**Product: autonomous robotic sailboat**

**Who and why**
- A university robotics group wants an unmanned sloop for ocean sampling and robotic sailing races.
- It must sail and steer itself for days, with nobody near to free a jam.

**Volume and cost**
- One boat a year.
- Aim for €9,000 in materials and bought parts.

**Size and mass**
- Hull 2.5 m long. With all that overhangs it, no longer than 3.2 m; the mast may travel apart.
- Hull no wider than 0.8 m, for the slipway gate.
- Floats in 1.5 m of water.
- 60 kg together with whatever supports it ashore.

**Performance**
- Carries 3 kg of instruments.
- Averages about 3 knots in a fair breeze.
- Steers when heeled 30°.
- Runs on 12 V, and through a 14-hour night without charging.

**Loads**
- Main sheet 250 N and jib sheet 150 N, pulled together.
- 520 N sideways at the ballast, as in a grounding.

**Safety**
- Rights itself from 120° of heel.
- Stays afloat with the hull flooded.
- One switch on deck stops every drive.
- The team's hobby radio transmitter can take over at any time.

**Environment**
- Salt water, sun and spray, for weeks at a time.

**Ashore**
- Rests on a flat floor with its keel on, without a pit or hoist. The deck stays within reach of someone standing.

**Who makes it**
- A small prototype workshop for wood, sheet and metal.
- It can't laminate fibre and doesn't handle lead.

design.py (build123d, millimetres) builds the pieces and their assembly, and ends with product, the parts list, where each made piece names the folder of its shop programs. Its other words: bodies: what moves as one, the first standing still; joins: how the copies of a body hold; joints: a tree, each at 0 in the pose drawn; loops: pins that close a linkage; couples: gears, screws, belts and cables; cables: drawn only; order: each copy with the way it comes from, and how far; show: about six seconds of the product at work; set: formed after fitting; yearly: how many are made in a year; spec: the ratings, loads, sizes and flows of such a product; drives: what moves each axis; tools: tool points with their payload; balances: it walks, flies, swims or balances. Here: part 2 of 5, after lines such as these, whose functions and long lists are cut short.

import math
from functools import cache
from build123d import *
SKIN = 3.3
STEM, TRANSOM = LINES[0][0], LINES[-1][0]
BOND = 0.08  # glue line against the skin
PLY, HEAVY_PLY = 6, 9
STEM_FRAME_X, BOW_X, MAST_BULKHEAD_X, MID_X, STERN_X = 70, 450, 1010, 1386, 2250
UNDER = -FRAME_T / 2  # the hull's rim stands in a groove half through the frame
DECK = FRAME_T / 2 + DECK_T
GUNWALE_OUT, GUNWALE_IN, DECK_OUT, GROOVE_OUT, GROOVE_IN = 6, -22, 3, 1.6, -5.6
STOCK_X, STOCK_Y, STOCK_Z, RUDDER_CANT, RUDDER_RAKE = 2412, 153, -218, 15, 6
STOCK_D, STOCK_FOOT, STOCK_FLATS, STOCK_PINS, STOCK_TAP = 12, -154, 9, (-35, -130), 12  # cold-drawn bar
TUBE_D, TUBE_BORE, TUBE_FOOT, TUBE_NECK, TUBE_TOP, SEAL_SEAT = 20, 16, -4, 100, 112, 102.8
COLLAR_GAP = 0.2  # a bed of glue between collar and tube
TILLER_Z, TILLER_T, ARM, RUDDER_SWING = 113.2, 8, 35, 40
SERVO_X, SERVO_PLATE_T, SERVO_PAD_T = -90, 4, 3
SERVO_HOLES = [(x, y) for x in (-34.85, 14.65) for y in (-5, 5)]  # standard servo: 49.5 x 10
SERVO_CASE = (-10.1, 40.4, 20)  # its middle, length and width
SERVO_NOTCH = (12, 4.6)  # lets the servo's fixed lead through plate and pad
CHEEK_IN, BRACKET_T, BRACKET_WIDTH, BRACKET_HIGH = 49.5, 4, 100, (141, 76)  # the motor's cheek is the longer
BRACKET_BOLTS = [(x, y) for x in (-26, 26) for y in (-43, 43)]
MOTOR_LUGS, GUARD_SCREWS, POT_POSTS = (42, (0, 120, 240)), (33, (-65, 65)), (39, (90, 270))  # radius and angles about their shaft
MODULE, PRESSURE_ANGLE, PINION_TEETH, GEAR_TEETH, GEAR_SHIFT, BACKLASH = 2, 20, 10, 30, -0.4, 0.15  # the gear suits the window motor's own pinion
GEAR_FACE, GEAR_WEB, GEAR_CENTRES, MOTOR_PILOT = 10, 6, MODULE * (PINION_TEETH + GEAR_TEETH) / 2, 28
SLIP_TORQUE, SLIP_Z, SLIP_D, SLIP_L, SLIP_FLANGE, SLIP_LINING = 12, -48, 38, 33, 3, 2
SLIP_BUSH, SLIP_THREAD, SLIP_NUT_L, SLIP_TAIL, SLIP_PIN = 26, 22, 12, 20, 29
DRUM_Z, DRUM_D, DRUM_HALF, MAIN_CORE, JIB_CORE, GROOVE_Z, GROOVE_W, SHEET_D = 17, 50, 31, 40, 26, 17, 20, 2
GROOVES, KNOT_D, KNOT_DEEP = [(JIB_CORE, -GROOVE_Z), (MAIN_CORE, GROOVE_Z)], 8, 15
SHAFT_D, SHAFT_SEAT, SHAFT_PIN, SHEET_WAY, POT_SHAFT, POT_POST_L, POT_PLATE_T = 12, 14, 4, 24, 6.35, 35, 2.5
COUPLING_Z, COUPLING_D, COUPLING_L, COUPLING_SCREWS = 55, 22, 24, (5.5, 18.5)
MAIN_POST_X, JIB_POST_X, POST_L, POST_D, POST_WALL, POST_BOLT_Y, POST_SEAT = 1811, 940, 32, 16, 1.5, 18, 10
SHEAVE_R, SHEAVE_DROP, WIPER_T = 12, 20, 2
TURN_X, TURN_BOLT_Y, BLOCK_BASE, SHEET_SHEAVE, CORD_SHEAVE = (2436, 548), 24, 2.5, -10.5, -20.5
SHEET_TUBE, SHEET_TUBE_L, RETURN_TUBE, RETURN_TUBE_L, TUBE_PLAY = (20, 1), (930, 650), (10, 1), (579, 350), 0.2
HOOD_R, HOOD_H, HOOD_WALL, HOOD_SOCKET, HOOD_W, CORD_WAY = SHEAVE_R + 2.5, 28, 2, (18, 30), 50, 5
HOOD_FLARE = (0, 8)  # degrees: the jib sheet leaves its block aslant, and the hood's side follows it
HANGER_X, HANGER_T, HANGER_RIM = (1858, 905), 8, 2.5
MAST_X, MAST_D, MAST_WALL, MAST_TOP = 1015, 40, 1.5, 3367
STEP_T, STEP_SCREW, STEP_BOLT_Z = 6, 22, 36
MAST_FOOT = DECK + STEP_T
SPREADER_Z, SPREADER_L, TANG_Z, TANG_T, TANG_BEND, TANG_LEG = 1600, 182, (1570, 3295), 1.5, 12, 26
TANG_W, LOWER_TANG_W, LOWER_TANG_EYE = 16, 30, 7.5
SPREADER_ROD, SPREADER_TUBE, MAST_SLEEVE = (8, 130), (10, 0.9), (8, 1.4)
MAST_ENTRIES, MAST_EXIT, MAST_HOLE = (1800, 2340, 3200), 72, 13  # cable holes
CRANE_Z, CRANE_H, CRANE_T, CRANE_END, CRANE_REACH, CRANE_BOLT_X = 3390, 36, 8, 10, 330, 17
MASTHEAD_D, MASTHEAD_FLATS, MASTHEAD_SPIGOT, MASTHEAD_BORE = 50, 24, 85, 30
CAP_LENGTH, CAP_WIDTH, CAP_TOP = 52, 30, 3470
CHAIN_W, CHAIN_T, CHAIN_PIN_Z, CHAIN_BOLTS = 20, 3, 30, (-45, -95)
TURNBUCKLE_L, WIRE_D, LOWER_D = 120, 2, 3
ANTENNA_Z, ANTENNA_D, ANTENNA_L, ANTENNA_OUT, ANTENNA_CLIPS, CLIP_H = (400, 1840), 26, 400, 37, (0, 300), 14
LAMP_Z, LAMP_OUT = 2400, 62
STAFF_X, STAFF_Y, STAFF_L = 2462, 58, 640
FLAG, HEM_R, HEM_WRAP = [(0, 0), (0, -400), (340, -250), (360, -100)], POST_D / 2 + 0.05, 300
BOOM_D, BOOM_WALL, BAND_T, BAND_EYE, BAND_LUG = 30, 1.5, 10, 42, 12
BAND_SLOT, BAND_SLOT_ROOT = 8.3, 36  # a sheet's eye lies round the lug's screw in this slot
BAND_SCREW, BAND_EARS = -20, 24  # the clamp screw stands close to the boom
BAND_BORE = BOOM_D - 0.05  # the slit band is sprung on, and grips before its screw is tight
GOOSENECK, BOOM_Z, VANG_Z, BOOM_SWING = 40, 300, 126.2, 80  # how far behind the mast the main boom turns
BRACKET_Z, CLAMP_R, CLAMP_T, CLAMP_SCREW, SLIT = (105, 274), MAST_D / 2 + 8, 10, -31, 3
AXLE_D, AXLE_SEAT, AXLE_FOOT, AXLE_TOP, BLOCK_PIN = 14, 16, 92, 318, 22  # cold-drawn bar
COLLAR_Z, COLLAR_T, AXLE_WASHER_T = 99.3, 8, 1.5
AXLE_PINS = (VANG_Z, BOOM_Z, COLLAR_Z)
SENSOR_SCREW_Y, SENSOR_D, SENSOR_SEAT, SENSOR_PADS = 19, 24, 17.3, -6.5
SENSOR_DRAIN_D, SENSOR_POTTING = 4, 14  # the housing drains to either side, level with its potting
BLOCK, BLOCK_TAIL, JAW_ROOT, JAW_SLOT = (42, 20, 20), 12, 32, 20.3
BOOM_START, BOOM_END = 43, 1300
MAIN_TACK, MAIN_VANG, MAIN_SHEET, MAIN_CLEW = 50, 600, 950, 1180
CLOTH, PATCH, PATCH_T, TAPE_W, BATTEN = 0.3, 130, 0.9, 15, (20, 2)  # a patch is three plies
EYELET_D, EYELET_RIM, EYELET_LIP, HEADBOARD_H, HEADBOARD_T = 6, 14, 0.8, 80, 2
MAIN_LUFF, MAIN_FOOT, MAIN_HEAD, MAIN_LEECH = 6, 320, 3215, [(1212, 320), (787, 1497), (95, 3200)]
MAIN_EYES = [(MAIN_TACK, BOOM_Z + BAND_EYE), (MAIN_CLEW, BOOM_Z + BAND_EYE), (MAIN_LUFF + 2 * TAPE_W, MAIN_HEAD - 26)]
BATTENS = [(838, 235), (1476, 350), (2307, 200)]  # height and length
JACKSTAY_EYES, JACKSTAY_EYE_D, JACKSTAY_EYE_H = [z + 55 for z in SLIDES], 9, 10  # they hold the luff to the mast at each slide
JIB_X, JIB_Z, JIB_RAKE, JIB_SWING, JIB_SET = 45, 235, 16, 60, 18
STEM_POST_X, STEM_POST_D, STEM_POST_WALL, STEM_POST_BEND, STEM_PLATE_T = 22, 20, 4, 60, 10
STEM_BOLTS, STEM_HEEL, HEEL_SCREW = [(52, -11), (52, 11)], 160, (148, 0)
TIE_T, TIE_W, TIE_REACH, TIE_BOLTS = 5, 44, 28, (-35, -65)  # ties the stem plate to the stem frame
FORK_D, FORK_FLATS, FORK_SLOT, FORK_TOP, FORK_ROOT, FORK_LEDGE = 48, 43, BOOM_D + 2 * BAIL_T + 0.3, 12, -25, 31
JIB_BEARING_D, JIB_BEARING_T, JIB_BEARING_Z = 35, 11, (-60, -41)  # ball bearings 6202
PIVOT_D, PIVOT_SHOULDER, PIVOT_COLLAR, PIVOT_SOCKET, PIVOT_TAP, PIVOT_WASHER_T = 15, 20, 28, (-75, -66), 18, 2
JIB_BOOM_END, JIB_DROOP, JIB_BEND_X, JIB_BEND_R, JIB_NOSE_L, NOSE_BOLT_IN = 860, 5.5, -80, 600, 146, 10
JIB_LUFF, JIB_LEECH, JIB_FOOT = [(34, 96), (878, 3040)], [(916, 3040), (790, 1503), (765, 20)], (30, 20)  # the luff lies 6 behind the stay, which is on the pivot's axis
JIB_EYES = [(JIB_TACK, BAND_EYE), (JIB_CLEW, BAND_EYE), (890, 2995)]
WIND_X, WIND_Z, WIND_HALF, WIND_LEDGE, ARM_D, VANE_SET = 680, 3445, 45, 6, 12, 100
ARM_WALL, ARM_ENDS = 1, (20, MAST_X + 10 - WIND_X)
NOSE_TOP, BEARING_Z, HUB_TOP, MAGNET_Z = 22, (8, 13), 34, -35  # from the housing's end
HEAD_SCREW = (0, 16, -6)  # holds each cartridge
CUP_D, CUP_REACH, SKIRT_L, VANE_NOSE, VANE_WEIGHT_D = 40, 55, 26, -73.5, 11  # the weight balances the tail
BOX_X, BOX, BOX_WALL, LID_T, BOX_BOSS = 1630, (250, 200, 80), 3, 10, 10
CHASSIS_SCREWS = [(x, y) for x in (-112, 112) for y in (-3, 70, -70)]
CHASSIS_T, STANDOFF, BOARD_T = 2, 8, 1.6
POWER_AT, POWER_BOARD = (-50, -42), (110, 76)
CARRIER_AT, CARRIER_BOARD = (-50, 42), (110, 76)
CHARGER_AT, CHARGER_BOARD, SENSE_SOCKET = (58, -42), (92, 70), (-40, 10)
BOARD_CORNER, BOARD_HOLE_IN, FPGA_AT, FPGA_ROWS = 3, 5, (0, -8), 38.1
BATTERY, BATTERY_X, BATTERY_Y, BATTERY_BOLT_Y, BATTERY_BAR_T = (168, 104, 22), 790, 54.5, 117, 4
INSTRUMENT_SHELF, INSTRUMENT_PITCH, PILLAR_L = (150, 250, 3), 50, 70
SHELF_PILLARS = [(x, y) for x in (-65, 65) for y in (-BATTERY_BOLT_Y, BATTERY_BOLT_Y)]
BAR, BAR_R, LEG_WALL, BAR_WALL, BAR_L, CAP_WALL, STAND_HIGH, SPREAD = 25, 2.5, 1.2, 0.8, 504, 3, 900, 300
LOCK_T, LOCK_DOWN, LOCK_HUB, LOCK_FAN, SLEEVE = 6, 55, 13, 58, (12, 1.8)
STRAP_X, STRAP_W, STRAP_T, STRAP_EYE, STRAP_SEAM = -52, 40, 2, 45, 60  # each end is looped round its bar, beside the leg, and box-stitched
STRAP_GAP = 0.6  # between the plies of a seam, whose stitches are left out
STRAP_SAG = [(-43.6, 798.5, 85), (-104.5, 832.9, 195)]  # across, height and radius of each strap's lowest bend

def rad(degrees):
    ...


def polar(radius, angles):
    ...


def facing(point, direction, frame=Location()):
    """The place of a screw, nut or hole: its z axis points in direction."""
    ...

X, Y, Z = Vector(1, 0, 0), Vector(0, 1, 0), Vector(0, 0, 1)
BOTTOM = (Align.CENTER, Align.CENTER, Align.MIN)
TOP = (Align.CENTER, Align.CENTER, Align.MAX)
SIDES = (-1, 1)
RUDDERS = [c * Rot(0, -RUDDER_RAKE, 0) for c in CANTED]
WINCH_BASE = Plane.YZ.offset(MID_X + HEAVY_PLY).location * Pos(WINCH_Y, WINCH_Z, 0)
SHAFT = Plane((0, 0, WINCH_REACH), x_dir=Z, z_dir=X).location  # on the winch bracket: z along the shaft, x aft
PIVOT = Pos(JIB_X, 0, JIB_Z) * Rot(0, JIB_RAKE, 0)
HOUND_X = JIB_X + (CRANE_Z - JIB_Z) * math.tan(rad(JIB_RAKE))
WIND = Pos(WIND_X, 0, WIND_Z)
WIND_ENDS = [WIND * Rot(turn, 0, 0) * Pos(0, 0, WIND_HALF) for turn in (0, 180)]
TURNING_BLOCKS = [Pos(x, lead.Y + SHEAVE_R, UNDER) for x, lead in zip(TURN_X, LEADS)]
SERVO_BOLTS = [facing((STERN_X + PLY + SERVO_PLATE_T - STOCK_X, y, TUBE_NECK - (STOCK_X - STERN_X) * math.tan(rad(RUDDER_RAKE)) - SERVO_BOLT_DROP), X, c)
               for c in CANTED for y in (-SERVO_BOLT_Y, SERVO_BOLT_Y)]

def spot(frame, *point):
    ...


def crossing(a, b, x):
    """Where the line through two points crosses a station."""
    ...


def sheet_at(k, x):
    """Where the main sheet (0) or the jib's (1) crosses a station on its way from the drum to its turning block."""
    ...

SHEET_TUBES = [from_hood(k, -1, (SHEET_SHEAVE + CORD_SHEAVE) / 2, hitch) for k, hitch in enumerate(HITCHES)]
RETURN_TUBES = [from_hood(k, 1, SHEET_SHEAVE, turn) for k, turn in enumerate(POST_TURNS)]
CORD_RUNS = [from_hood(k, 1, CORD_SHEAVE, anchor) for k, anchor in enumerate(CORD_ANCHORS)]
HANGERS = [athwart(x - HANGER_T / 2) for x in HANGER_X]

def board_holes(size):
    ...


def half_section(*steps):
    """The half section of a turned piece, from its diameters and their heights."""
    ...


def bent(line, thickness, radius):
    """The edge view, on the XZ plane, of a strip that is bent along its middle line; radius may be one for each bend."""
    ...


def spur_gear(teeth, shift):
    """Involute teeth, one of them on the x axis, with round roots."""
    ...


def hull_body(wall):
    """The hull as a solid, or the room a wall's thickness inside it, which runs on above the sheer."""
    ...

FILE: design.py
def make_rudder_stock():
    top = TILLER_Z + TILLER_T - 0.4
    with BuildPart() as stock:
        with Locations((0, 0, STOCK_FOOT)):
            Cylinder(STOCK_D / 2, top - STOCK_FOOT, align=BOTTOM)
        chamfer(stock.edges().filter_by(GeomType.CIRCLE), 0.5)
        with Locations([(0, s * (STOCK_FLATS / 2 + 2), TILLER_Z) for s in SIDES]):
            Box(STOCK_D, 4, TILLER_T, align=BOTTOM, mode=Mode.SUBTRACT)
        with Locations((0, 0, top)):
            Hole(2, STOCK_TAP)  # M4
        with Locations([facing((0, 0, z), Y) for z in STOCK_PINS]):
            Hole(1.5)
    return stock.part


def make_rudder_tube():
    """Its head takes a 12 x 22 x 7 lip seal."""
    with BuildPart() as tube:
        revolve(half_section((TUBE_BORE + 1, TUBE_FOOT), (TUBE_D - 1, TUBE_FOOT), (TUBE_D, TUBE_FOOT + 0.5), (TUBE_D, TUBE_NECK), (28, TUBE_NECK), (28, TUBE_TOP - 0.5), (27, TUBE_TOP),
                             (23, TUBE_TOP), (22, TUBE_TOP - 0.5), (22, SEAL_SEAT), (TUBE_BORE, SEAL_SEAT), (TUBE_BORE, TUBE_FOOT + 0.5)), Axis.Z)
    return tube.part


@cache
def make_port_tube_collar():
    bore = TUBE_D + 2 * COLLAR_GAP
    with BuildPart() as collar:
        revolve(half_section((bore, -10), (70, -10), (70, 10), (34, 16), (28, 36), (bore + 1, 36), (bore, 35)), Axis.Z)
        add(RUDDERS[0].inverse() * hull_body(SKIN + BOND), mode=Mode.INTERSECT)
    return collar.part


def make_starboard_tube_collar():
    with BuildPart() as collar:
        add(mirror(make_port_tube_collar(), Plane.XZ, mode=Mode.PRIVATE))
    return collar.part


def make_rudder_bush():
    """Its bore closes to 0.1 of play when it is pressed in; the blade traps the lower bush, and the seal the upper."""
    seat, bore = TUBE_BORE + 0.09, STOCK_D + 0.2
    with BuildPart() as bush:
        revolve(half_section((bore, -18), (seat - 1, -18), (seat, -17.5), (seat, 0), (TUBE_D - 0.5, 0), (TUBE_D - 0.5, 2), (bore + 0.8, 2), (bore, 1.6)), Axis.Z)
    return bush.part


def make_tiller():
    with BuildPart() as tiller:
        with BuildSketch() as plan:
            Circle(11)
            with Locations((0, ARM)):
                Circle(5)
            with Locations((0, ARM / 2)):
                Rectangle(10, ARM)
            fillet([v for v in plan.vertices() if 5 < v.Y < ARM / 2], 6)
        extrude(amount=TILLER_T)
        with BuildSketch():
            RectangleRounded(STOCK_D + 0.1, STOCK_FLATS + 0.05, 1.5)
        extrude(amount=TILLER_T, mode=Mode.SUBTRACT)
        with Locations((0, ARM)):
            Hole(1.5)  # M3
    return tiller.part


SERVO_PLATE = Pos(0, 0, TUBE_NECK - SERVO_PLATE_T)  # on the rudder's frame


def servo_window():
    middle, length, width = SERVO_CASE
    with BuildSketch() as window:
        with Locations((middle, 0)):
            RectangleRounded(length + 0.6, width + 0.6, 1)
        with Locations((middle + length / 2, 0)):
            SlotOverall(2 * SERVO_NOTCH[0], SERVO_NOTCH[1])
    return window.sketch


def make_servo_plate():
    t, lean = SERVO_PLATE_T, rad(RUDDER_RAKE)
    corner = (STERN_X + PLY + t / 2 - STOCK_X + (TUBE_NECK - t / 2) * math.sin(lean)) / math.cos(lean)
    with BuildPart() as plate:
        extrude(bent([(22, t / 2), (corner, t / 2), (corner - 32 * math.sin(lean), t / 2 - 32 * math.cos(lean))], t, t), 30, both=True)
        fillet(plate.edges().filter_by(Axis.Z).group_by(Axis.X)[-1], 15)
        Hole(TUBE_D / 2 + 0.15)
        extrude(Pos(SERVO_X, 0) * servo_window(), t, mode=Mode.SUBTRACT)
        with Locations([(SERVO_X + x, y) for x, y in SERVO_HOLES]):
            Hole(1.5)  # M3
        with Locations([(RUDDERS[0] * SERVO_PLATE).inverse() * bolt for bolt in SERVO_BOLTS[:2]]):
            Hole(2.25, t + 1)
    return plate.part


def make_servo_pad():
    with BuildPart() as pad:
        with BuildSketch():
            with Locations((SERVO_CASE[0] + 3, 0)):
                RectangleRounded(66, 28, 3)
            add(servo_window(), mode=Mode.SUBTRACT)
        extrude(amount=SERVO_PAD_T)
        with Locations(SERVO_HOLES):
            Hole(1.7)
    return pad.part


# ================================================================ winch
SHEET_HOLE = (WINCH_BASE.inverse() * Pos(sheet_at(1, MID_X + HEAVY_PLY))).position


def make_winch_bracket():
    t, cheek = BRACKET_T, CHEEK_IN + BRACKET_T / 2
    with BuildPart() as bracket:
        extrude(bent([(-cheek, BRACKET_HIGH[0]), (-cheek, t / 2), (cheek, t / 2), (cheek, BRACKET_HIGH[1])], t, t), BRACKET_WIDTH / 2, both=True)
        with Locations(BRACKET_BOLTS):
            Hole(2.75, t)
        with Locations((SHEET_HOLE.X, SHEET_HOLE.Y)):
            Hole(SHEET_WAY / 2, t)
        with Locations(SHAFT):
            Hole(SHAFT_SEAT / 2)  # seats of the 12 x 14 bushes
        with Locations(SHAFT * Pos(GEAR_CENTRES, 0, -cheek)):
            Hole(MOTOR_PILOT / 2, t)
            with Locations(polar(*MOTOR_LUGS)):
                Hole(2.75, t)
        with Locations(SHAFT * Pos(0, 0, cheek)):
            with Locations(polar(*GUARD_SCREWS)):
                Hole(1.7, t)
            with Locations(polar(*POT_POSTS)):
                Hole(2, t)  # M4
    return bracket.part


SHAFT_ENDS, SHAFT_PINS = (-CHEEK_IN - BRACKET_T - 1, COUPLING_Z + 11), (SLIP_Z + SLIP_PIN, DRUM_Z)


def make_winch_shaft():
    with BuildPart() as shaft:
        with Locations((0, 0, SHAFT_ENDS[0])):
            Cylinder(SHAFT_D / 2, SHAFT_ENDS[1] - SHAFT_ENDS[0], align=BOTTOM)
        chamfer(shaft.edges().filter_by(GeomType.CIRCLE), 0.5)
        with Locations([facing((0, 0, z), X) for z in SHAFT_PINS]):
            Hole(SHAFT_PIN / 2)
    return shaft.part


def make_winch_gear():
    """Its web is gripped between the linings of the slip clutch, so its teeth take a dry film and no grease."""
    with BuildPart() as gear:
        extrude(spur_gear(GEAR_TEETH, GEAR_SHIFT), GEAR_FACE, dir=Z)
        Cylinder(SLIP_D / 2 + 1, GEAR_FACE - GEAR_WEB, align=BOTTOM, mode=Mode.SUBTRACT)
        Hole(SLIP_BUSH / 2 + 0.03)
    return gear.part


def make_winch_drum():
    """Each sheet is led from its groove into a pocket in the middle flange, where its stopper knot lies below the rim."""
    with BuildPart() as drum:
        Cylinder(DRUM_D / 2, 2 * DRUM_HALF)
        Hole(SHAFT_D / 2 + 0.025)
        chamfer(drum.edges().filter_by(GeomType.CIRCLE), 0.5)
        for (core, z), s in zip(GROOVES, SIDES):
            revolve(half_section((core, z - GROOVE_W / 2), (DRUM_D + 2, z - GROOVE_W / 2), (DRUM_D + 2, z + GROOVE_W / 2), (core, z + GROOVE_W / 2)), Axis.Z, mode=Mode.SUBTRACT)
            with Locations(facing((0, s * DRUM_D / 2, 0), Y * s)):
                Hole(KNOT_D / 2, KNOT_DEEP)
            with Locations((0, s * (core / 2 + 1.5), s * DRUM_HALF)):
                Hole(1.25, DRUM_HALF)
        with Locations(facing((0, 0, 0), X)):
            Hole(SHAFT_PIN / 2)
    return drum.part


def make_drum_guard():
    """Keeps the turns in their grooves. The sheets leave by its windows; the pin and both knots are reached through its round hole."""
    with BuildPart() as guard:
        with Locations((0, 0, CHEEK_IN)):
            Cylinder(DRUM_D / 2 + 3.5, CHEEK_IN - DRUM_Z + DRUM_HALF - 1, align=TOP)
            with Locations(polar(*GUARD_SCREWS)):
                Cylinder(5.5, 14, align=TOP)
                Hole(1.15, 12)
        Hole(DRUM_D / 2 + 0.8)
        for (core, z), s in zip(GROOVES, SIDES):
            with Locations((s * DRUM_D / 2, -s * (core + SHEET_D) / 2, DRUM_Z + z)):
                Box(DRUM_D, 7, GROOVE_W, mode=Mode.SUBTRACT)
        with Locations(facing((DRUM_D / 2, 0, DRUM_Z), X)):
            Hole(KNOT_D / 2 + 2, 8)
    return guard.part


def make_pot_coupling():
    with BuildPart() as coupling:
        revolve(half_section((SHAFT_D + 0.85, 0), (COUPLING_D - 1, 0), (COUPLING_D, 0.5), (COUPLING_D, COUPLING_L - 0.5), (COUPLING_D - 1, COUPLING_L), (POT_SHAFT + 0.85, COUPLING_L), (POT_SHAFT + 0.05, COUPLING_L - 0.4),
                             (POT_SHAFT + 0.05, COUPLING_L / 2), (SHAFT_D + 0.05, COUPLING_L / 2), (SHAFT_D + 0.05, 0.4)), Axis.Z)
        with Locations([facing((0, 0, z), X) for z in COUPLING_SCREWS]):
            Cylinder(2, COUPLING_D, align=BOTTOM, mode=Mode.SUBTRACT)  # M4
    return coupling.part


def make_pot_plate():
    with BuildPart() as plate:
        with BuildSketch():
            SlotCenterToCenter(2 * POT_POSTS[0], 24, rotation=90)
        extrude(amount=POT_PLATE_T)
        Hole(4.85)  # 3/8 inch potentiometer bush
        with Locations(polar(*POT_POSTS)):
            Hole(2.25)
    return plate.part


def make_post_base():
    with BuildPart() as base:
        revolve(half_section((6.5, 0), (48, 0), (48, 4.5), (47, 5), (24, 5), (24, 29), (22, 30), (POST_D + 1.1, 30), (POST_D + 0.1, 29.5), (POST_D + 0.1, POST_SEAT), (6.5, POST_SEAT)), Axis.Z)
        with GridLocations(0, 2 * POST_BOLT_Y, 1, 2):
            Hole(2.25)
    return base.part


def make_sheet_wiper():
    """Lies under a sheet post: it holds the post's grease, shuts the way in, and wipes the water off the sheet."""
    return ring(SHEET_D, POST_D, WIPER_T)


def length_of_tube(d, wall, start, end):
    with BuildPart() as tube:
        with BuildSketch(Plane.XY.offset(start)):
            Circle(d / 2)
            Circle(d / 2 - wall, mode=Mode.SUBTRACT)
        extrude(amount=end - start)
    return tube.part


def make_sheet_post():
    return length_of_tube(POST_D, POST_WALL, 0, POST_L)


def make_main_sheet_tube():
    return length_of_tube(*SHEET_TUBE, 0, SHEET_TUBE_L[0])


def make_jib_sheet_tube():
    return length_of_tube(*SHEET_TUBE, 0, SHEET_TUBE_L[1])


def make_main_return_tube():
    return length_of_tube(*RETURN_TUBE, 0, RETURN_TUBE_L[0])


def make_jib_return_tube():
    return length_of_tube(*RETURN_TUBE, 0, RETURN_TUBE_L[1])


def sheet_hood(k):
    """Shuts a turning block in, on the block's own bolts, and takes the ends of both tubes; the shock cord leaves by a hole of its own."""
    block, (floor, mouth) = TURNING_BLOCKS[k].inverse(), HOOD_SOCKET
    way, flare = math.copysign(1, MID_X - TURN_X[k]), math.tan(rad(HOOD_FLARE[k]))
    outside, throat = HOOD_R + HOOD_WALL, floor + 2
    with BuildPart() as hood:
        with BuildSketch(Plane.XY.offset(-BLOCK_BASE)):
            Circle(outside)
            Polygon((0, -outside), (way * floor, -outside), (way * floor, outside + floor * flare), (0, outside), align=None)
            with Locations((way * (floor - HOOD_WALL + mouth) / 2, 0)):
                RectangleRounded(mouth - floor + HOOD_WALL, HOOD_W, HOOD_WALL)
        extrude(amount=-HOOD_H)
        with BuildSketch(Plane.XY.offset(-BLOCK_BASE)):
            SlotCenterToCenter(2 * TURN_BOLT_Y, 14, rotation=90)
        extrude(amount=-BLOCK_BASE)
        Hole(HOOD_R, BLOCK_BASE + HOOD_H - HOOD_WALL)
        with BuildSketch(Plane.XY.offset(-BLOCK_BASE - HOOD_WALL)):
            Polygon((0, -HOOD_R), (way * throat, -HOOD_R), (way * throat, HOOD_R + throat * flare), (0, HOOD_R), align=None)
        extrude(amount=HOOD_H - 2 * HOOD_WALL, dir=-Z, mode=Mode.SUBTRACT)
        for run, d in ((SHEET_TUBES[k], SHEET_TUBE[0] + 2 * TUBE_PLAY), (RETURN_TUBES[k], RETURN_TUBE[0] + 2 * TUBE_PLAY), (CORD_RUNS[k], CORD_WAY)):
            with Locations(block * run):
                Cylinder(d / 2, mouth, align=BOTTOM, mode=Mode.SUBTRACT)
        with GridLocations(0, 2 * TURN_BOLT_Y, 1, 2):
            Hole(2.25)
    return hood.part


def make_main_sheet_hood():
    return sheet_hood(0)


def make_jib_sheet_hood():
    return sheet_hood(1)


def tube_hanger(k):
    """Bonded under a deck beam, it carries both tubes of a sheet."""
    runs = (SHEET_TUBES[k], RETURN_TUBES[k], CORD_RUNS[k])
    eyes = [crossing(run.position, spot(run, 0, 0, 1), HANGER_X[k]) for run in runs]
    bores = (SHEET_TUBE[0] + 2 * TUBE_PLAY, RETURN_TUBE[0] + 2 * TUBE_PLAY, CORD_WAY)
    with BuildPart() as hanger:
        with BuildSketch():
            for eye, d in zip(eyes, (SHEET_TUBE[0], RETURN_TUBE[0])):
                with Locations((eye.Y, eye.Z)):
                    Circle(d / 2 + HANGER_RIM)
                    Rectangle(d + 2 * HANGER_RIM, UNDER - eye.Z, align=(Align.CENTER, Align.MIN))
            with Locations((eyes[0].Y, UNDER)):
                Rectangle(eyes[1].Y - eyes[0].Y, 2 * HANGER_RIM, align=(Align.MIN, Align.MAX))
        extrude(amount=HANGER_T)
        for run, eye, d in zip(runs, eyes, bores):
            with Locations(HANGERS[k].inverse() * facing(eye, spot(run, 0, 0, 1) - run.position)):
                Cylinder(d / 2, 2 * HANGER_T, mode=Mode.SUBTRACT)
    return hanger.part


def make_main_tube_hanger():
    return tube_hanger(0)


def make_jib_tube_hanger():
    return tube_hanger(1)


def make_flagstaff():
    return length_of_tube(POST_D, POST_WALL, 0, STAFF_L)


def make_fairlead():
    """Hard-anodised, with a bell mouth over which the sheet leaves to any side; the post below it is packed with grease."""
    shank = POST_D - 2 * POST_WALL - 0.15
    with BuildPart() as eye:
        revolve(half_section((4, -10), (shank - 0.8, -10), (shank, -9.6), (shank, 0), (18, 0), (18, 6), (4, 6)), Axis.Z)
        fillet(eye.edges().filter_by(GeomType.CIRCLE).group_by(Axis.Z)[-1], 3)
    return eye.part


def make_flag():
    """Its hem is wrapped round the staff."""
    with BuildPart() as flag:
        with BuildSketch():
            Polygon(*FLAG, align=None)
        extrude(amount=CLOTH, dir=Z)
        with BuildSketch(Plane.YZ):
            Rectangle(-FLAG[1][1], CLOTH, align=(Align.MAX, Align.MIN))
        revolve(axis=Axis((0, 0, CLOTH + HEM_R), Y), revolution_arc=HEM_WRAP)
    return flag.part


# ================================================================ mast
CABLE_SIDE = Vector(1, 1, 0).normalized()
GROMMETS = [facing(CABLE_SIDE * MAST_D / 2 + Z * z, CABLE_SIDE) for z in (MAST_EXIT, *MAST_ENTRIES)]


def make_mast():
    with BuildPart() as mast:
        add(length_of_tube(MAST_D, MAST_WALL, MAST_FOOT, MAST_TOP))
        with Locations(facing((0, 0, STEP_BOLT_Z), Y)):
            Hole(2.6)
        with Locations([facing((0, 0, z), Y) for z in (*TANG_Z, SPREADER_Z)]):
            Hole(MAST_SLEEVE[0] / 2 + 0.05)
        with Locations([facing((0, MAST_D / 2, z + CLAMP_T / 2), Y) for z in BRACKET_Z]):
            Hole(2.6, 5)
        with Locations(GROMMETS):
            Hole(MAST_HOLE / 2, MAST_D / 2)
    return mast.part


def make_mast_sleeve():
    """Keeps the bolt of the tangs from crushing the mast"""
    return length_of_tube(*MAST_SLEEVE, -MAST_D / 2, MAST_D / 2)


def make_mast_step():
    spigot = MAST_D - 2 * MAST_WALL - 0.3
    with BuildPart() as step:
        revolve(half_section((0, 0), (78, 0), (78, STEP_T - 1), (76, STEP_T), (spigot, STEP_T), (spigot, 39), (spigot - 2, 40), (0, 40)), Axis.Z)
        with GridLocations(2 * STEP_SCREW, 2 * STEP_SCREW, 2, 2):
            Hole(2.25)
        with Locations(facing((0, 0, STEP_BOLT_Z - DECK), Y)):
            Hole(2.6)
    return step.part


CRANE_FOOT, CRANE_TOP = CRANE_Z - CRANE_H / 2, CRANE_Z + CRANE_H / 2
CRANE_EYES = [(HOUND_X - MAST_X, 0), (GOOSENECK, CRANE_END - CRANE_H / 2), (CRANE_REACH, 0)]


def make_masthead():
    """A fork for the crane. Its spigot is bonded in the mast, and pinned by the sleeve of the cap shrouds."""
    spigot, foot = MAST_D - 2 * MAST_WALL - 0.2, MAST_TOP - MASTHEAD_SPIGOT
    with BuildPart() as head:
        revolve(half_section((0, MAST_TOP - 3), (MASTHEAD_BORE, MAST_TOP - 3), (MASTHEAD_BORE, foot), (spigot - 2, foot), (spigot, foot + 1), (spigot, MAST_TOP), (MASTHEAD_D, MAST_TOP),
                             (MASTHEAD_D, CRANE_TOP), (0, CRANE_TOP)), Axis.Z)
        with Locations((0, 0, CRANE_FOOT)):
            Box(MASTHEAD_D + 2, CRANE_T + 0.1, CRANE_H, align=BOTTOM, mode=Mode.SUBTRACT)
            with GridLocations(0, MASTHEAD_FLATS + 20, 1, 2):
                Box(MASTHEAD_D + 2, 20, CRANE_H, align=BOTTOM, mode=Mode.SUBTRACT)
        with Locations([facing((s * CRANE_BOLT_X, 0, CRANE_Z), Y) for s in SIDES]):
            Hole(2.55)
        with Locations(facing((0, 0, TANG_Z[1]), Y)):
            Hole(MAST_SLEEVE[0] / 2 + 0.05)
    return head.part


def make_masthead_cap():
    """A saddle over the fork, which carries only the lamp and the wind instruments."""
    with BuildPart() as cap:
        with BuildSketch(Plane.XY.offset(CAP_TOP)):
            RectangleRounded(CAP_LENGTH, CAP_WIDTH, 3)
        extrude(amount=CRANE_FOOT + 2 - CAP_TOP)
        with Locations((0, 0, CRANE_TOP)):
            Box(CAP_LENGTH + 2, MASTHEAD_FLATS + 0.1, CRANE_H, align=TOP, mode=Mode.SUBTRACT)
        with Locations([facing((s * CRANE_BOLT_X, 0, CRANE_Z), Y) for s in SIDES]):
            Hole(2.7)
        with Locations(facing((10, 0, WIND_Z), -X)):
            Cylinder(ARM_D / 2 + 0.1, 40, align=BOTTOM, mode=Mode.SUBTRACT)
            Hole(4)
        with Locations((0, 0, CAP_TOP)):
            Hole(6.1, 14)
    return cap.part


def make_crane():
    """Carries the jib's two stays, the jackstay, both halyards and the backstay."""
    fore, aft, half = CRANE_EYES[0][0] - CRANE_END, CRANE_REACH + CRANE_END, CRANE_H / 2
    with BuildPart() as crane:
        with BuildSketch() as side:
            Polygon((fore, -CRANE_END), (-35, -half), (70, -half), (aft, -CRANE_END), (aft, CRANE_END), (70, half), (-35, half), (fore, CRANE_END), align=None)
            fillet(side.vertices(), 5)
        extrude(amount=CRANE_T)
        with Locations([(s * CRANE_BOLT_X, 0) for s in SIDES]):
            Hole(2.55)
        with Locations(CRANE_EYES):
            Hole(2.5)
    return crane.part


def tang(width, eyes):
    t = TANG_T
    tip = Vector(12, t / 2) + Vector(TANG_LEG, 0).rotate(Axis.Z, TANG_BEND)
    with BuildPart() as strip:
        extrude(bent([(-10, t / 2), (12, t / 2), tip], t, 2), width / 2, both=True)
        fillet(strip.edges().filter_by(Axis.Z).group_by(Axis.X)[0], 6)
        fillet(strip.edges().filter_by(lambda e: abs(e.length - t) < 0.01 and e.center().X > tip.X - 1), 6)
        Hole(2.75, 3)
        with Locations([Pos(tip.X, y, tip.Y) * Rot(0, -TANG_BEND, 0) * Pos(-7, 0, 0) for y in eyes]):
            Hole(2.5, 3)
    return strip.part


def make_shroud_tang():
    return tang(TANG_W, [0])


def make_lower_tang():
    return tang(LOWER_TANG_W, [s * LOWER_TANG_EYE for s in SIDES])


def make_spreader_rod():
    with BuildPart() as rod:
        Cylinder(SPREADER_ROD[0] / 2, SPREADER_ROD[1])
    return rod.part


def make_spreader():
    with BuildPart() as spreader:
        add(length_of_tube(*SPREADER_TUBE, 0, SPREADER_L))
        with Locations(facing((0, 0, SPREADER_L - 6), Y)):
            Hole(1.5)
    return spreader.part


def make_chainplate():
    with BuildPart() as plate:
        with BuildSketch():
            with Locations((0, CHAIN_PIN_Z + 8)):
                RectangleRounded(CHAIN_W, CHAIN_PIN_Z + 8 - CHAIN_BOLTS[1] + 12, 8, align=(Align.CENTER, Align.MAX))
        extrude(amount=CHAIN_T)
        with Locations([(0, z) for z in CHAIN_BOLTS]):
            Hole(2.75)
        with Locations((0, CHAIN_PIN_Z)):
            Hole(2.15)
    return plate.part


def make_chainplate_seal():
    """Bedded on the deck, it grips the chainplate and shuts its slot."""
    with BuildPart() as seal:
        with BuildSketch():
            RectangleRounded(22, CHAIN_W + 20, 6)
            Rectangle(CHAIN_T, CHAIN_W, mode=Mode.SUBTRACT)
        extrude(amount=2)
    return seal.part


def make_antenna_clip():
    with BuildPart() as clip:
        with BuildSketch():
            Circle(MAST_D / 2 + 2.5)
            with Locations((-ANTENNA_OUT, 0)):
                Circle(ANTENNA_D / 2 + 2.5)
            with Locations((-ANTENNA_OUT / 2, 0)):
                Rectangle(ANTENNA_OUT, 20)
        extrude(amount=CLIP_H)
        Hole(MAST_D / 2 + 0.15)
        with Locations((-ANTENNA_OUT, 0)):
            Hole(ANTENNA_D / 2 + 0.15)
    return clip.part


def make_jackstay_eye():
    """Bonded round the mast; the jackstay is rove through eyes and slides in turn. The luff swings clear round the eye."""
    with BuildPart() as eye:
        with BuildSketch() as plan:
            Circle(MAST_D / 2 + 2.5)
            with Locations((GOOSENECK / 2, 0)):
                SlotCenterToCenter(GOOSENECK, JACKSTAY_EYE_D)
            fillet([v for v in plan.vertices() if v.Y and 0 < v.X < GOOSENECK - 1], 6)
        extrude(amount=JACKSTAY_EYE_H)
        Hole(MAST_D / 2 + 0.15)
        with Locations((GOOSENECK, 0)):
            Hole(WIRE_D / 2 + 0.5)
    return eye.part


def make_lamp_bracket():
    with BuildPart() as bracket:
        Cylinder(MAST_D / 2 + 2.5, 24, align=TOP)
        with Locations((-LAMP_OUT, 0)):
            Cylinder(18, 10, align=TOP)
        with Locations((-LAMP_OUT / 2, 0)):
            Box(LAMP_OUT, 18, 10, align=TOP)
        Hole(MAST_D / 2 + 0.15)
        with Locations((-LAMP_OUT, 0)):
            Hole(6.1)
    return bracket.part


# ================================================================ main boom
def make_gooseneck_bracket():
    with BuildPart() as bracket:
        with BuildSketch() as plan:
            Circle(CLAMP_R)
            Rectangle(GOOSENECK + AXLE_SEAT / 2 + 5, 2 * CLAMP_R, align=(Align.MIN, Align.CENTER))
            with Locations((CLAMP_SCREW + 4, 0)):
                Rectangle(20, 20)
            fillet([v for v in plan.vertices() if abs(v.X) > 1 and v.Y], 3.5)
        extrude(amount=CLAMP_T)
        Hole(MAST_D / 2 + 0.025)
        with Locations((CLAMP_SCREW, 0, 0)):
            Box(MAST_D, SLIT, CLAMP_T, align=BOTTOM, mode=Mode.SUBTRACT)
        with Locations((GOOSENECK, 0)):
            Hole(AXLE_SEAT / 2)  # seat of the 14 x 16 bush
            with GridLocations(0, 2 * SENSOR_SCREW_Y, 1, 2):
                Hole(1.5)  # M3
        with Locations(facing((CLAMP_SCREW, 0, CLAMP_T / 2), -Y)):
            Cylinder(2.25, 12, align=BOTTOM, mode=Mode.SUBTRACT)
            Cylinder(2, 12, align=TOP, mode=Mode.SUBTRACT)  # M4
        with Locations(facing((0, CLAMP_R, CLAMP_T / 2), Y)):
            Hole(2.5, 12)  # M5: the screw's tip enters the mast, and keeps the bracket from turning
    return bracket.part


def make_gooseneck_axle():
    """The sensor's magnet sits in its foot, and the jackstay starts from its head."""
    d = AXLE_D - 0.06
    with BuildPart() as axle:
        revolve(half_section((0, AXLE_FOOT + 3), (6.05, AXLE_FOOT + 3), (6.05, AXLE_FOOT), (d, AXLE_FOOT), (d, AXLE_TOP - 0.8), (d - 1.6, AXLE_TOP), (0, AXLE_TOP)), Axis.Z)
        with Locations([facing((0, 0, z), Y) for z in (*AXLE_PINS, AXLE_TOP - 5)]):
            Hole(1.5)
    return axle.part


def make_axle_collar():
    """Takes the jackstay's pull, on a plastic washer under the lower bracket."""
    with BuildPart() as collar:
        Cylinder(BLOCK[1] / 2, COLLAR_T)
        Hole(AXLE_D / 2)
        chamfer(collar.edges().filter_by(GeomType.CIRCLE), 0.4)
        with Locations(facing((0, 0, 0), Y)):
            Hole(1.5)
    return collar.part


def make_gooseneck_block():
    """Two of these turn with the axle: the boom is pinned to one and the vang to the other."""
    with BuildPart() as block:
        with Locations((BLOCK[0] / 2 - BLOCK_TAIL, 0, 0)):
            Box(*BLOCK)
        Hole(AXLE_D / 2)
        with Locations(facing((0, 0, 0), Y)):
            Hole(1.5)
        with Locations(facing((BLOCK_PIN, 0, 0), Y)):
            Hole(2.55)
    return block.part

def make_boom_jaw():
    spigot = BOOM_D - 2 * BOOM_WALL - 0.15
    with BuildPart() as jaw:
        revolve(half_section((0, 13), (BOOM_D - 2, 13), (BOOM_D, 14), (BOOM_D, BOOM_START), (spigot, BOOM_START), (spigot, BOOM_START + 29), (spigot - 2, BOOM_START + 30), (0, BOOM_START + 30)), Axis.Z)
        with Locations((0, 0, JAW_ROOT)):
            Box(BOOM_D + 2, JAW_SLOT, 20, align=TOP, mode=Mode.SUBTRACT)
        with Locations(facing((0, 0, BLOCK_PIN), Y)):
            Hole(2.55)
    return jaw.part


def make_main_boom():
    with BuildPart() as boom:
        add(length_of_tube(BOOM_D, BOOM_WALL, BOOM_START, BOOM_END))
        with Locations(facing((0, 0, MAIN_VANG), Y)):
            Hole(2.55)
    return boom.part


def make_boom_band():
    """A slit collar with a clamp screw through its ears. Its lug lies to one side, so that a sail bolted against it stands over the boom's middle."""
    with BuildPart() as band:
        with BuildSketch() as plan:
            Circle(BOOM_D / 2 + 4)
            with Locations((EYELET_LIP, 0)):
                Rectangle(BAND_LUG, BAND_EYE + 7, align=Align.MIN)
            Rectangle(4.5 - BAND_SCREW, BAND_EARS, align=(Align.MAX, Align.CENTER))
            fillet([v for v in plan.vertices() if 5 < abs(v.Y) < BOOM_D and v.X > BAND_SCREW], 3)
        extrude(amount=BAND_T)
        Hole(BAND_BORE / 2)
        with Locations((BAND_SCREW, 0, 0)):
            Box(BOOM_D, SLIT, BAND_T, align=BOTTOM, mode=Mode.SUBTRACT)
        with Locations(facing((BAND_SCREW, 0, BAND_T / 2), -Y)):
            Cylinder(2.25, BAND_EARS, align=BOTTOM, mode=Mode.SUBTRACT)
            Cylinder(2, BAND_EARS, align=TOP, mode=Mode.SUBTRACT)  # M4
        with BuildSketch():
            with Locations((BAND_SLOT, BAND_SLOT_ROOT + BAND_LUG)):
                SlotOverall(2 * BAND_LUG, SLIT, rotation=90)
        extrude(amount=BAND_T, mode=Mode.SUBTRACT)
        with Locations(facing((0, BAND_EYE, BAND_T / 2), X)):
            Hole(2)  # M4
    return band.part


def make_boom_sensor_housing():
    """Hangs under the lower gooseneck bracket; the board is potted in it."""
    with BuildPart() as housing:
        Cylinder(SENSOR_D / 2 + 2.5, SENSOR_SEAT + 9, align=TOP)
        with BuildSketch():
            SlotCenterToCenter(2 * SENSOR_SCREW_Y, 9, rotation=90)
        extrude(amount=-4)
        Hole(SENSOR_D / 2 + 0.2, SENSOR_SEAT)
        Hole(SENSOR_D / 2 - 1.5, SENSOR_SEAT + 7)
        Hole(3)
        with GridLocations(0, 2 * SENSOR_SCREW_Y, 1, 2):
            Hole(1.7)
        with Locations(facing((0, 0, SENSOR_DRAIN_D / 2 - SENSOR_POTTING), Y)):
            Hole(SENSOR_DRAIN_D / 2)
    return housing.part


def sensor_board():
    with BuildPart() as board:
        Cylinder(SENSOR_D / 2, BOARD_T, align=BOTTOM)
    return board.part


def make_angle_board():
    return sensor_board()


def make_hall_board():
    return sensor_board()


@cache
def main_outline():
    with BuildSketch() as sail:
        with BuildLine():
            ThreePointArc(MAIN_LEECH)
            Polyline(MAIN_LEECH[-1], (MAIN_LUFF, MAIN_HEAD), (MAIN_LUFF, MAIN_FOOT), MAIN_LEECH[0])
        make_face()
        with Locations(MAIN_EYES):
            Circle(EYELET_D / 2, mode=Mode.SUBTRACT)
    return sail.sketch


@cache
def jib_outline():
    with BuildSketch() as sail:
        with BuildLine():
            ThreePointArc(JIB_LEECH)
            Polyline(JIB_LEECH[-1], JIB_FOOT, *JIB_LUFF, JIB_LEECH[0])
        make_face()
        with Locations(JIB_EYES):
            Circle(EYELET_D / 2, mode=Mode.SUBTRACT)
    return sail.sketch


def cloth(outline, corner=None, reach=PATCH):
    """A sail, or the patch that strengthens one of its corners."""
    with BuildPart() as sail:
        with BuildSketch():
            add(outline)
            if corner:
                with Locations(corner):
                    Circle(reach, mode=Mode.INTERSECT)
        extrude(amount=PATCH_T if corner else CLOTH, dir=Z)
    return sail.part


def luff_tape(outline, tack, head):
    luff = Vector(head) - Vector(tack)
    with BuildPart() as tape:
        with BuildSketch():
            add(outline)
            with Locations(Vector(tack) + luff / 2):
                Rectangle(luff.length + 4 * TAPE_W, 2 * TAPE_W, rotation=X.get_angle(luff), mode=Mode.INTERSECT)
        extrude(amount=CLOTH, dir=Z)
    return tape.part


def make_main_luff_tape():
    return luff_tape(main_outline(), (MAIN_LUFF, MAIN_FOOT), (MAIN_LUFF, MAIN_HEAD))


def make_jib_luff_tape():
    return luff_tape(jib_outline(), *JIB_LUFF)


def make_headboard():
    with BuildPart() as board:
        with BuildSketch() as side:
            add(main_outline())
            with Locations((MAIN_LUFF + TAPE_W + 1, MAIN_HEAD - HEADBOARD_H)):
                Rectangle(3 * HEADBOARD_H, HEADBOARD_H, align=Align.MIN, mode=Mode.INTERSECT)
            fillet(side.face().outer_wire().vertices(), 5)
        extrude(amount=HEADBOARD_T, dir=Z)
    return board.part


def make_mainsail():
    return cloth(main_outline())


def make_main_tack_patch():
    return cloth(main_outline(), (MAIN_LUFF, MAIN_FOOT))


def make_main_clew_patch():
    return cloth(main_outline(), MAIN_LEECH[0])


def make_main_head_patch():
    return cloth(main_outline(), (MAIN_LUFF, MAIN_HEAD), 1.5 * PATCH)


def make_jib():
    return cloth(jib_outline())


def make_jib_tack_patch():
    return cloth(jib_outline(), JIB_LUFF[0])


def make_jib_clew_patch():
    return cloth(jib_outline(), JIB_LEECH[-1])


def make_jib_head_patch():
    return cloth(jib_outline(), JIB_LUFF[1], 1.5 * PATCH)


def batten(k):
    with BuildPart() as strip:
        with BuildSketch():
            RectangleRounded(BATTENS[k][1], BATTEN[0], 8, align=(Align.MAX, Align.CENTER))
        extrude(amount=BATTEN[1])
    return strip.part


# ================================================================ jib boom
STEM_POST_KNEE = JIB_Z - (JIB_X - STEM_POST_X) / math.tan(rad(JIB_RAKE))
STEM_POST_TOP = spot(PIVOT, 0, 0, PIVOT_SOCKET[1])
JIB_NOSE = Pos(JIB_BEND_X, 0, -JIB_BEND_R) * Rot(0, -JIB_DROOP, 0) * Pos(-JIB_NOSE_L, 0, JIB_BEND_R)  # the boom's forward end
NOSE_BOLT = spot(JIB_NOSE, NOSE_BOLT_IN, 0, 0)


def make_stem_plate():
    with BuildPart() as plate:
        with BuildSketch() as plan:
            Polygon((STEM - DECK_OUT, -21), (STEM_BOLTS[0][0], -32), (STEM_HEEL, -12), (STEM_HEEL, 12), (STEM_BOLTS[0][0], 32), (STEM - DECK_OUT, 21), align=None)
            fillet(plan.vertices(), 8)
        extrude(amount=STEM_PLATE_T)
        with Locations((STEM_POST_X, 0)):
            Hole(STEM_POST_D / 2 + 0.1)
        with Locations(STEM_BOLTS):
            Hole(2.75)
        with Locations(HEEL_SCREW):
            Hole(2.25)
    return plate.part


TIE_TAPS = [(STEM_FRAME_X - x, y) for x, y in STEM_BOLTS]


def make_stem_tie():
    """An angle under the deck, into which the stem plate is screwed: it takes the stay's pull to the stem frame, past the deck's seam."""
    t = TIE_T
    with BuildPart() as tie:
        extrude(bent([(TIE_REACH, t / 2), (t / 2, t / 2), (t / 2, UNDER - TIE_BOLTS[1] + 10)], t, 1.25 * t), TIE_W / 2, both=True)
        fillet(tie.edges().filter_by(Axis.X).group_by(Axis.Z)[-1], 15)
        with Locations(TIE_TAPS):
            Hole(2.5, t)  # M5
        with Locations([facing((0, 0, UNDER - z), X) for z in TIE_BOLTS]):
            Hole(2.75, t)
    return tie.part


def make_stem_post():
    with BuildPart() as post:
        with BuildLine():
            FilletPolyline((STEM_POST_X, 0, DECK), (STEM_POST_X, 0, STEM_POST_KNEE), STEM_POST_TOP, radius=STEM_POST_BEND)
        with BuildSketch(Plane((STEM_POST_X, 0, DECK))):
            Circle(STEM_POST_D / 2)
            Circle(STEM_POST_D / 2 - STEM_POST_WALL, mode=Mode.SUBTRACT)
        sweep()
    return post.part


FORK_FOOT, PIVOT_TOP = JIB_BEARING_Z[0], JIB_BEARING_Z[1] + JIB_BEARING_T


def make_jib_pivot():
    """Its socket is welded on the post. A screw and washer on its top clamp both inner rings, and take the pull of both stays."""
    socket, shaft, top, (mouth, floor) = STEM_POST_D + 0.2, PIVOT_D - 0.01, PIVOT_TOP - 0.3, PIVOT_SOCKET
    with BuildPart() as pivot:
        revolve(half_section((0, floor), (socket, floor), (socket, mouth), (PIVOT_COLLAR, mouth), (PIVOT_COLLAR, FORK_FOOT - 1), (PIVOT_SHOULDER, FORK_FOOT - 1), (PIVOT_SHOULDER, FORK_FOOT),
                             (shaft, FORK_FOOT), (shaft, top - 0.5), (shaft - 1, top), (0, top)), Axis.Z)
        with Locations((0, 0, top)):
            Hole(4, PIVOT_TAP)  # M8
    return pivot.part


def make_pivot_spacer():
    with BuildPart() as spacer:
        with Locations((0, 0, FORK_FOOT + JIB_BEARING_T)):
            Cylinder(PIVOT_SHOULDER / 2, JIB_BEARING_Z[1] - FORK_FOOT - JIB_BEARING_T, align=BOTTOM)
            Hole(PIVOT_D / 2 + 0.05)
    return spacer.part


def hub_blank():
    """The ledge between the seats hangs under the upper bearing, and clears the lower."""
    seat, ledge = JIB_BEARING_D + 0.04, FORK_FOOT + JIB_BEARING_T + 0.2
    with BuildPart() as blank:
        revolve(half_section((seat + 1, FORK_FOOT), (FORK_D - 2, FORK_FOOT), (FORK_D, FORK_FOOT + 1), (FORK_D, FORK_TOP - 1), (FORK_D - 2, FORK_TOP), (seat, FORK_TOP), (seat, JIB_BEARING_Z[1]),
                             (FORK_LEDGE, JIB_BEARING_Z[1]), (FORK_LEDGE, ledge), (seat, ledge), (seat, FORK_FOOT + 0.5)), Axis.Z)
    return blank.part


def make_jib_hub():
    """A fork on the pivot's bearings, in which the boom and the bail of the jib's stay rock on one bolt."""
    with BuildPart() as hub:
        add(hub_blank())
        with Locations((0, 0, FORK_ROOT)):
            Box(FORK_D + 2, FORK_SLOT, FORK_TOP - FORK_ROOT, align=BOTTOM, mode=Mode.SUBTRACT)
        with GridLocations(0, FORK_FLATS + 10, 1, 2):
            Box(FORK_D, 10, 2 * FORK_TOP, mode=Mode.SUBTRACT)
        with Locations(facing((0, 0, 0), Y)):
            Hole(2.55)
    return hub.part


def make_jib_boom():
    """One tube from clew to nose; its arched forward end carries the balance stay and the counterweight."""
    with BuildPart() as boom:
        with BuildLine():
            Line((JIB_BOOM_END, 0, 0), (JIB_BEND_X, 0, 0))
            arc = TangentArc((JIB_BEND_X, 0, 0), spot(JIB_NOSE, JIB_NOSE_L, 0, 0), tangent=-X)
            Line(arc @ 1, JIB_NOSE.position)
        with BuildSketch(Plane.YZ.offset(JIB_BOOM_END)):
            Circle(BOOM_D / 2)
            Circle(BOOM_D / 2 - BOOM_WALL, mode=Mode.SUBTRACT)
        sweep()
        with Locations(facing((0, 0, 0), Y), facing(NOSE_BOLT, Y)):
            Hole(2.55)
    return boom.part


def make_jib_counterweight():
    spigot = BOOM_D - 2 * BOOM_WALL - 0.15
    with BuildPart() as weight:
        revolve(half_section((0, -20), (spigot - 2, -20), (spigot, -19), (spigot, 0), (BOOM_D, 0), (BOOM_D, 22), (BOOM_D - 10, 30), (0, 30)), Axis.Z)
        with Locations(facing((0, 0, -NOSE_BOLT_IN), Y)):
            Hole(2.6)
    return weight.part


# ================================================================ wind instruments
def make_wind_arm():
    return length_of_tube(ARM_D, ARM_WALL, *ARM_ENDS)


def make_wind_housing():
    """The skirt at its foot overhangs the hub of the cups, and drips clear of their bearings."""
    foot = -WIND_HALF
    with BuildPart() as housing:
        Cylinder(16, 2 * WIND_HALF)
        revolve(half_section((30, foot + 2.5), (32, foot + 2.5), (36, foot), (36, foot - SKIRT_L), (33, foot - SKIRT_L), (33, foot), (30, foot)), Axis.Z)
        with Locations(facing((0, 0, 0), X)):
            Cylinder(9, 45, align=BOTTOM)
            Cylinder(4, 45, align=BOTTOM, mode=Mode.SUBTRACT)
        with Locations(facing((20, 0, 0), X)):
            Cylinder(ARM_D / 2 + 0.1, 30, align=BOTTOM, mode=Mode.SUBTRACT)
        Hole(SENSOR_D / 2 - 1.5)
        with Locations([facing((0, 0, s * WIND_LEDGE), Z * s) for s in SIDES]):
            Cylinder(SENSOR_D / 2 + 0.2, WIND_HALF, align=BOTTOM, mode=Mode.SUBTRACT)
        with Locations([facing(HEAD_SCREW, Y, WIND.inverse() * end) for end in WIND_ENDS]):
            Hole(1.7, 6)
    return housing.part


def make_bearing_cartridge():
    """Holds two 624 bearings, bonded with retaining compound."""
    spigot, seat = SENSOR_D + 0.2, BEARING_Z[1] + 5
    with BuildPart() as cartridge:
        revolve(half_section((14, -12), (spigot - 1, -12), (spigot, -11.5), (spigot, 0), (32, 0), (32, 3), (30, 4), (18, 4), (18, NOSE_TOP - 0.5), (17, NOSE_TOP),
                             (11, NOSE_TOP), (11, seat), (13.03, seat), (13.03, -11.5)), Axis.Z)
        with Locations(facing(HEAD_SCREW, Y)):
            Hole(1.5, 12)  # M3
    return cartridge.part


def make_wind_spindle():
    foot = BEARING_Z[0]
    with BuildPart() as spindle:
        revolve(half_section((0, MAGNET_Z + 3), (6.05, MAGNET_Z + 3), (6.05, MAGNET_Z), (9, MAGNET_Z), (9, foot - 1), (6.4, foot - 1), (6.4, foot), (4, foot), (4, HUB_TOP + 6.4), (2.8, HUB_TOP + 7), (0, HUB_TOP + 7)), Axis.Z)  # M4
    return spindle.part


def rotor_hub(*rim):
    """Bears on the outer bearing's inner ring."""
    seat = BEARING_Z[1] + 5
    return half_section((4.2, seat), (6.6, seat), (6.6, NOSE_TOP + 1.5), *rim, (17, HUB_TOP), (4.2, HUB_TOP))


def make_wind_vane():
    """The skirt of its hub keeps the rain out."""
    with BuildPart() as vane:
        revolve(rotor_hub((21, NOSE_TOP + 1.5), (21, 12), (25, 12), (25, HUB_TOP - 5)), Axis.Z)
        with BuildSketch(Plane.XZ) as tail:
            Polygon((10, 25), (120, 45), (140, 135), (85, 135), (45, 50), (10, 33), align=None)
            fillet(tail.vertices().filter_by(lambda v: v.X > 20), 6)
        extrude(amount=0.9, both=True)
        with Locations(facing((-9, 0, HUB_TOP - 6), -X)):
            Cylinder(3, -VANE_NOSE - 9, align=BOTTOM)
    return vane.part


def make_vane_weight():
    with BuildPart() as weight:
        revolve(half_section((0, 0), (6.2, 0), (6.2, -10), (VANE_WEIGHT_D, -10), (VANE_WEIGHT_D, 6), (3, 18), (0, 18)), Axis.Z)
    return weight.part


def make_cup_rotor():
    """It hangs under the housing; its hub is a cone, on which no water stands."""
    with BuildPart() as rotor:
        revolve(rotor_hub((23, NOSE_TOP + 3.5), (23, HUB_TOP - 3)), Axis.Z)
        for turn in (0, 120, 240):
            with Locations(Rot(0, 0, turn) * facing((9, 2.5, HUB_TOP - 6), Vector(CUP_REACH - 9, 0, 26))):
                Cylinder(2.4, 36, align=BOTTOM)
            with Locations(Rot(0, 0, turn) * facing((CUP_REACH, 0, HUB_TOP + 20), Y)):
                Sphere(CUP_D / 2, arc_size1=0, align=None)
                Sphere(CUP_D / 2 - 1.2, arc_size1=0, align=None, mode=Mode.SUBTRACT)
    return rotor.part


# ================================================================ electrics
BOARDS = [(POWER_AT, POWER_BOARD), (CARRIER_AT, CARRIER_BOARD), (CHARGER_AT, CHARGER_BOARD)]
STANDOFFS = [(at[0] + x, at[1] + y) for at, size in BOARDS for x, y in board_holes(size)]


def circuit_board(size):
    with BuildPart() as board:
        with BuildSketch():
            RectangleRounded(*size, BOARD_CORNER)
        extrude(amount=BOARD_T)
        with Locations(board_holes(size)):
            Hole(1.6)
    return board.part


def make_power_board():
    return circuit_board(POWER_BOARD)


def make_carrier_board():
    return circuit_board(CARRIER_BOARD)


def make_chassis_plate():
    with BuildPart() as plate:
        with BuildSketch() as plan:
            Rectangle(BOX[0] - 12, BOX[1] - 18)
            chamfer(plan.vertices(), 12)
            for middle, (length, width) in BOARDS:
                with Locations(middle):
                    RectangleRounded(length - 26, width - 20, 8, mode=Mode.SUBTRACT)
        extrude(amount=CHASSIS_T)
        with Locations(STANDOFFS):
            Hole(2.1)
        with Locations(CHASSIS_SCREWS):
            Hole(1.7)
    return plate.part


def make_instrument_shelf():
    """The instruments are screwed into its grid of holes."""
    length, width, thickness = INSTRUMENT_SHELF
    with BuildPart() as shelf:
        with BuildSketch():
            RectangleRounded(length, width, 8)
        extrude(amount=thickness)
        with Locations(SHELF_PILLARS):
            Hole(2.25)
        with GridLocations(INSTRUMENT_PITCH, INSTRUMENT_PITCH, 3, 5):
            Hole(2)  # M4
    return shelf.part


def make_battery_bar():
    with BuildPart() as bar:
        with BuildSketch():
            SlotCenterToCenter(2 * BATTERY_BOLT_Y, 30, rotation=90)
        extrude(amount=BATTERY_BAR_T)
        with GridLocations(0, 2 * BATTERY_BOLT_Y, 1, 2):
            Hole(2.25)
    return bar.part


# ================================================================ stands
LEG_FOOT, LEG_TOP = Vector(0, SPREAD, CAP_WALL + BAR), Vector(0, -SPREAD, STAND_HIGH - BAR)
LEG_L = (LEG_TOP - LEG_FOOT).length
LEG_LEAN = math.degrees(math.atan2(2 * SPREAD, LEG_TOP.Z - LEG_FOOT.Z))
LEG_PIVOT = LEG_L / 2
LEG = Pos((BAR + LOCK_T) / 2, 0, 0) * Pos(LEG_FOOT) * Rot(LEG_LEAN, 0, 0)
LOCK_HOLES = polar(LOCK_DOWN, [-90 + LEG_LEAN + step for step in (-20, 0, 20)])


def square_tube(wall):
    with BuildSketch() as section:
        RectangleRounded(BAR, BAR, BAR_R)
        RectangleRounded(BAR - 2 * wall, BAR - 2 * wall, BAR_R - wall, mode=Mode.SUBTRACT)
    return section.sketch


def make_stand_leg():
    with BuildPart() as leg:
        extrude(Pos(0, 0, -BAR) * square_tube(LEG_WALL), LEG_L + 2 * BAR)
        split(bisect_by=Plane(Rot(-LEG_LEAN, 0, 0)), keep=Keep.TOP)
        split(bisect_by=Plane(Pos(0, 0, LEG_L) * Rot(-LEG_LEAN, 0, 0)), keep=Keep.BOTTOM)
        with Locations([facing((0, 0, z), X) for z in (LEG_PIVOT, LEG_PIVOT - LOCK_DOWN)]):
            Hole(4.2)
        with Locations(facing((BAR / 2, 0, LEG_PIVOT), X)):
            Hole(SLEEVE[0] / 2 + 0.05, BAR / 2)
    return leg.part


def make_leg_sleeve():
    """Bears on the leg's inner wall, so that the pivot bolt doesn't crush the tube"""
    return length_of_tube(*SLEEVE, LEG_WALL - BAR / 2, BAR / 2)


def make_stand_bar():
    """Feet and top bars are alike."""
    with BuildPart() as bar:
        extrude(square_tube(BAR_WALL), BAR_L / 2, both=True)
    return bar.part


def make_lock_plate():
    """Welded to one leg; the knob goes through the other into one of its three holes."""
    with BuildPart() as plate:
        with BuildSketch() as side:
            Circle(LOCK_DOWN + 12)
            Polygon((LOCK_HUB / 2, LOCK_HUB), (-LOCK_HUB / 2, LOCK_HUB), *polar(2 * LOCK_DOWN, [-80 + s * LOCK_FAN for s in (-1, 0, 1)]), align=None, mode=Mode.INTERSECT)
            fillet([v for v in side.vertices() if v.Y], 8)
        extrude(amount=LOCK_T)
        Hole(4.25)
        with Locations(LOCK_HOLES):
            Hole(4)  # M8
    return plate.part


def strap(k):
    """Webbing from one top bar to the other, sagging under the hull; z = 0 is the bars' top."""
    across, height, radius = STRAP_SAG[k]
    t, sag, loops = STRAP_T, Vector(across, height - STAND_HIGH), []
    for s in SIDES:
        inner, outer, below = s * (SPREAD - BAR / 2), s * (SPREAD + (BAR + t) / 2), -BAR - t / 2
        way = (sag - Vector(inner, t / 2)).normalized()
        seam = Vector(inner, t / 2) + way * STRAP_EYE + Z.cross(way) * (s * (t + STRAP_GAP))
        loops.append([(inner, t / 2), (outer, t / 2), (outer, below), (inner, below), seam, seam + way * STRAP_SEAM])
    radii = [3 * t, BAR_R, BAR_R, 3 * t, 3 * t]
    with BuildPart() as webbing:
        extrude(bent([*loops[0][::-1], sag, *loops[1]], t, [*radii[::-1], radius, *radii]), STRAP_W / 2, both=True)
    return webbing.part


def make_bow_strap():
    return strap(0)


def make_stern_strap():
    return strap(1)


# ================================================================ standard parts
THREAD_PITCH = {3: 0.5, 4: 0.7, 5: 0.8, 8: 1.25}
ACROSS_FLATS = {3: 5.5, 4: 7, 5: 8, 8: 13}
KEY = {3: 2.5, 4: 3, 5: 4, 8: 6}


def hexagon(across, z=0.0):
    with BuildSketch(Plane.XY.offset(z)) as s:
        RegularPolygon(across / 2, 6, major_radius=False)
    return s.sketch


@cache
def cap_screw(d, length):
    """ISO 4762."""
    head = {3: 5.5, 4: 7, 5: 8.5, 8: 13}[d]
    with BuildPart() as screw:
        revolve(half_section((0, -length), (0.8 * d, -length), (d, 0.1 * d - length), (d, 0), (head, 0), (head, 0.9 * d), (head - 0.2 * d, d), (0, d)), Axis.Z)
        extrude(hexagon(KEY[d], d), -0.55 * d, mode=Mode.SUBTRACT)
    return screw.part


@cache
def button_screw(d, length):
    """ISO 7380."""
    head = {3: 5.7, 4: 7.6, 5: 9.5, 8: 14}[d]
    with BuildPart() as screw:
        revolve(half_section((0, -length), (0.8 * d, -length), (d, 0.1 * d - length), (d, 0), (head, 0), (head, 0.1 * d), (1.5 * d, 0.37 * d), (0.9 * d, 0.55 * d), (0, 0.55 * d)), Axis.Z)
        extrude(hexagon(0.62 * d, 0.55 * d), -0.35 * d, mode=Mode.SUBTRACT)
    return screw.part


def tapping_screw(d, length):
    with BuildPart() as screw:
        revolve(half_section((0, -length), (0.2 * d, -length), (d, 0.8 * d - length), (d, 0), (1.9 * d, 0), (1.9 * d, 0.48 * d), (1.24 * d, 0.83 * d), (0, 0.83 * d)), Axis.Z)
        with Locations((0, 0, 0.83 * d), Pos(0, 0, 0.83 * d) * Rot(0, 0, 90)):
            Box(d, 0.2 * d, 0.4 * d, align=TOP, mode=Mode.SUBTRACT)
    return screw.part


def set_screw(d, length):
    with BuildPart() as screw:
        revolve(half_section((0, -length), (0.78 * d, -length), (d, 0.12 * d - length), (d, 0), (0, 0)), Axis.Z)
        extrude(hexagon(d / 2), -0.4 * length, mode=Mode.SUBTRACT)
    return screw.part


def plain_nut(d, across, height):
    with BuildPart() as nut:
        extrude(hexagon(across), height)
        Hole(d / 2)
    return nut.part
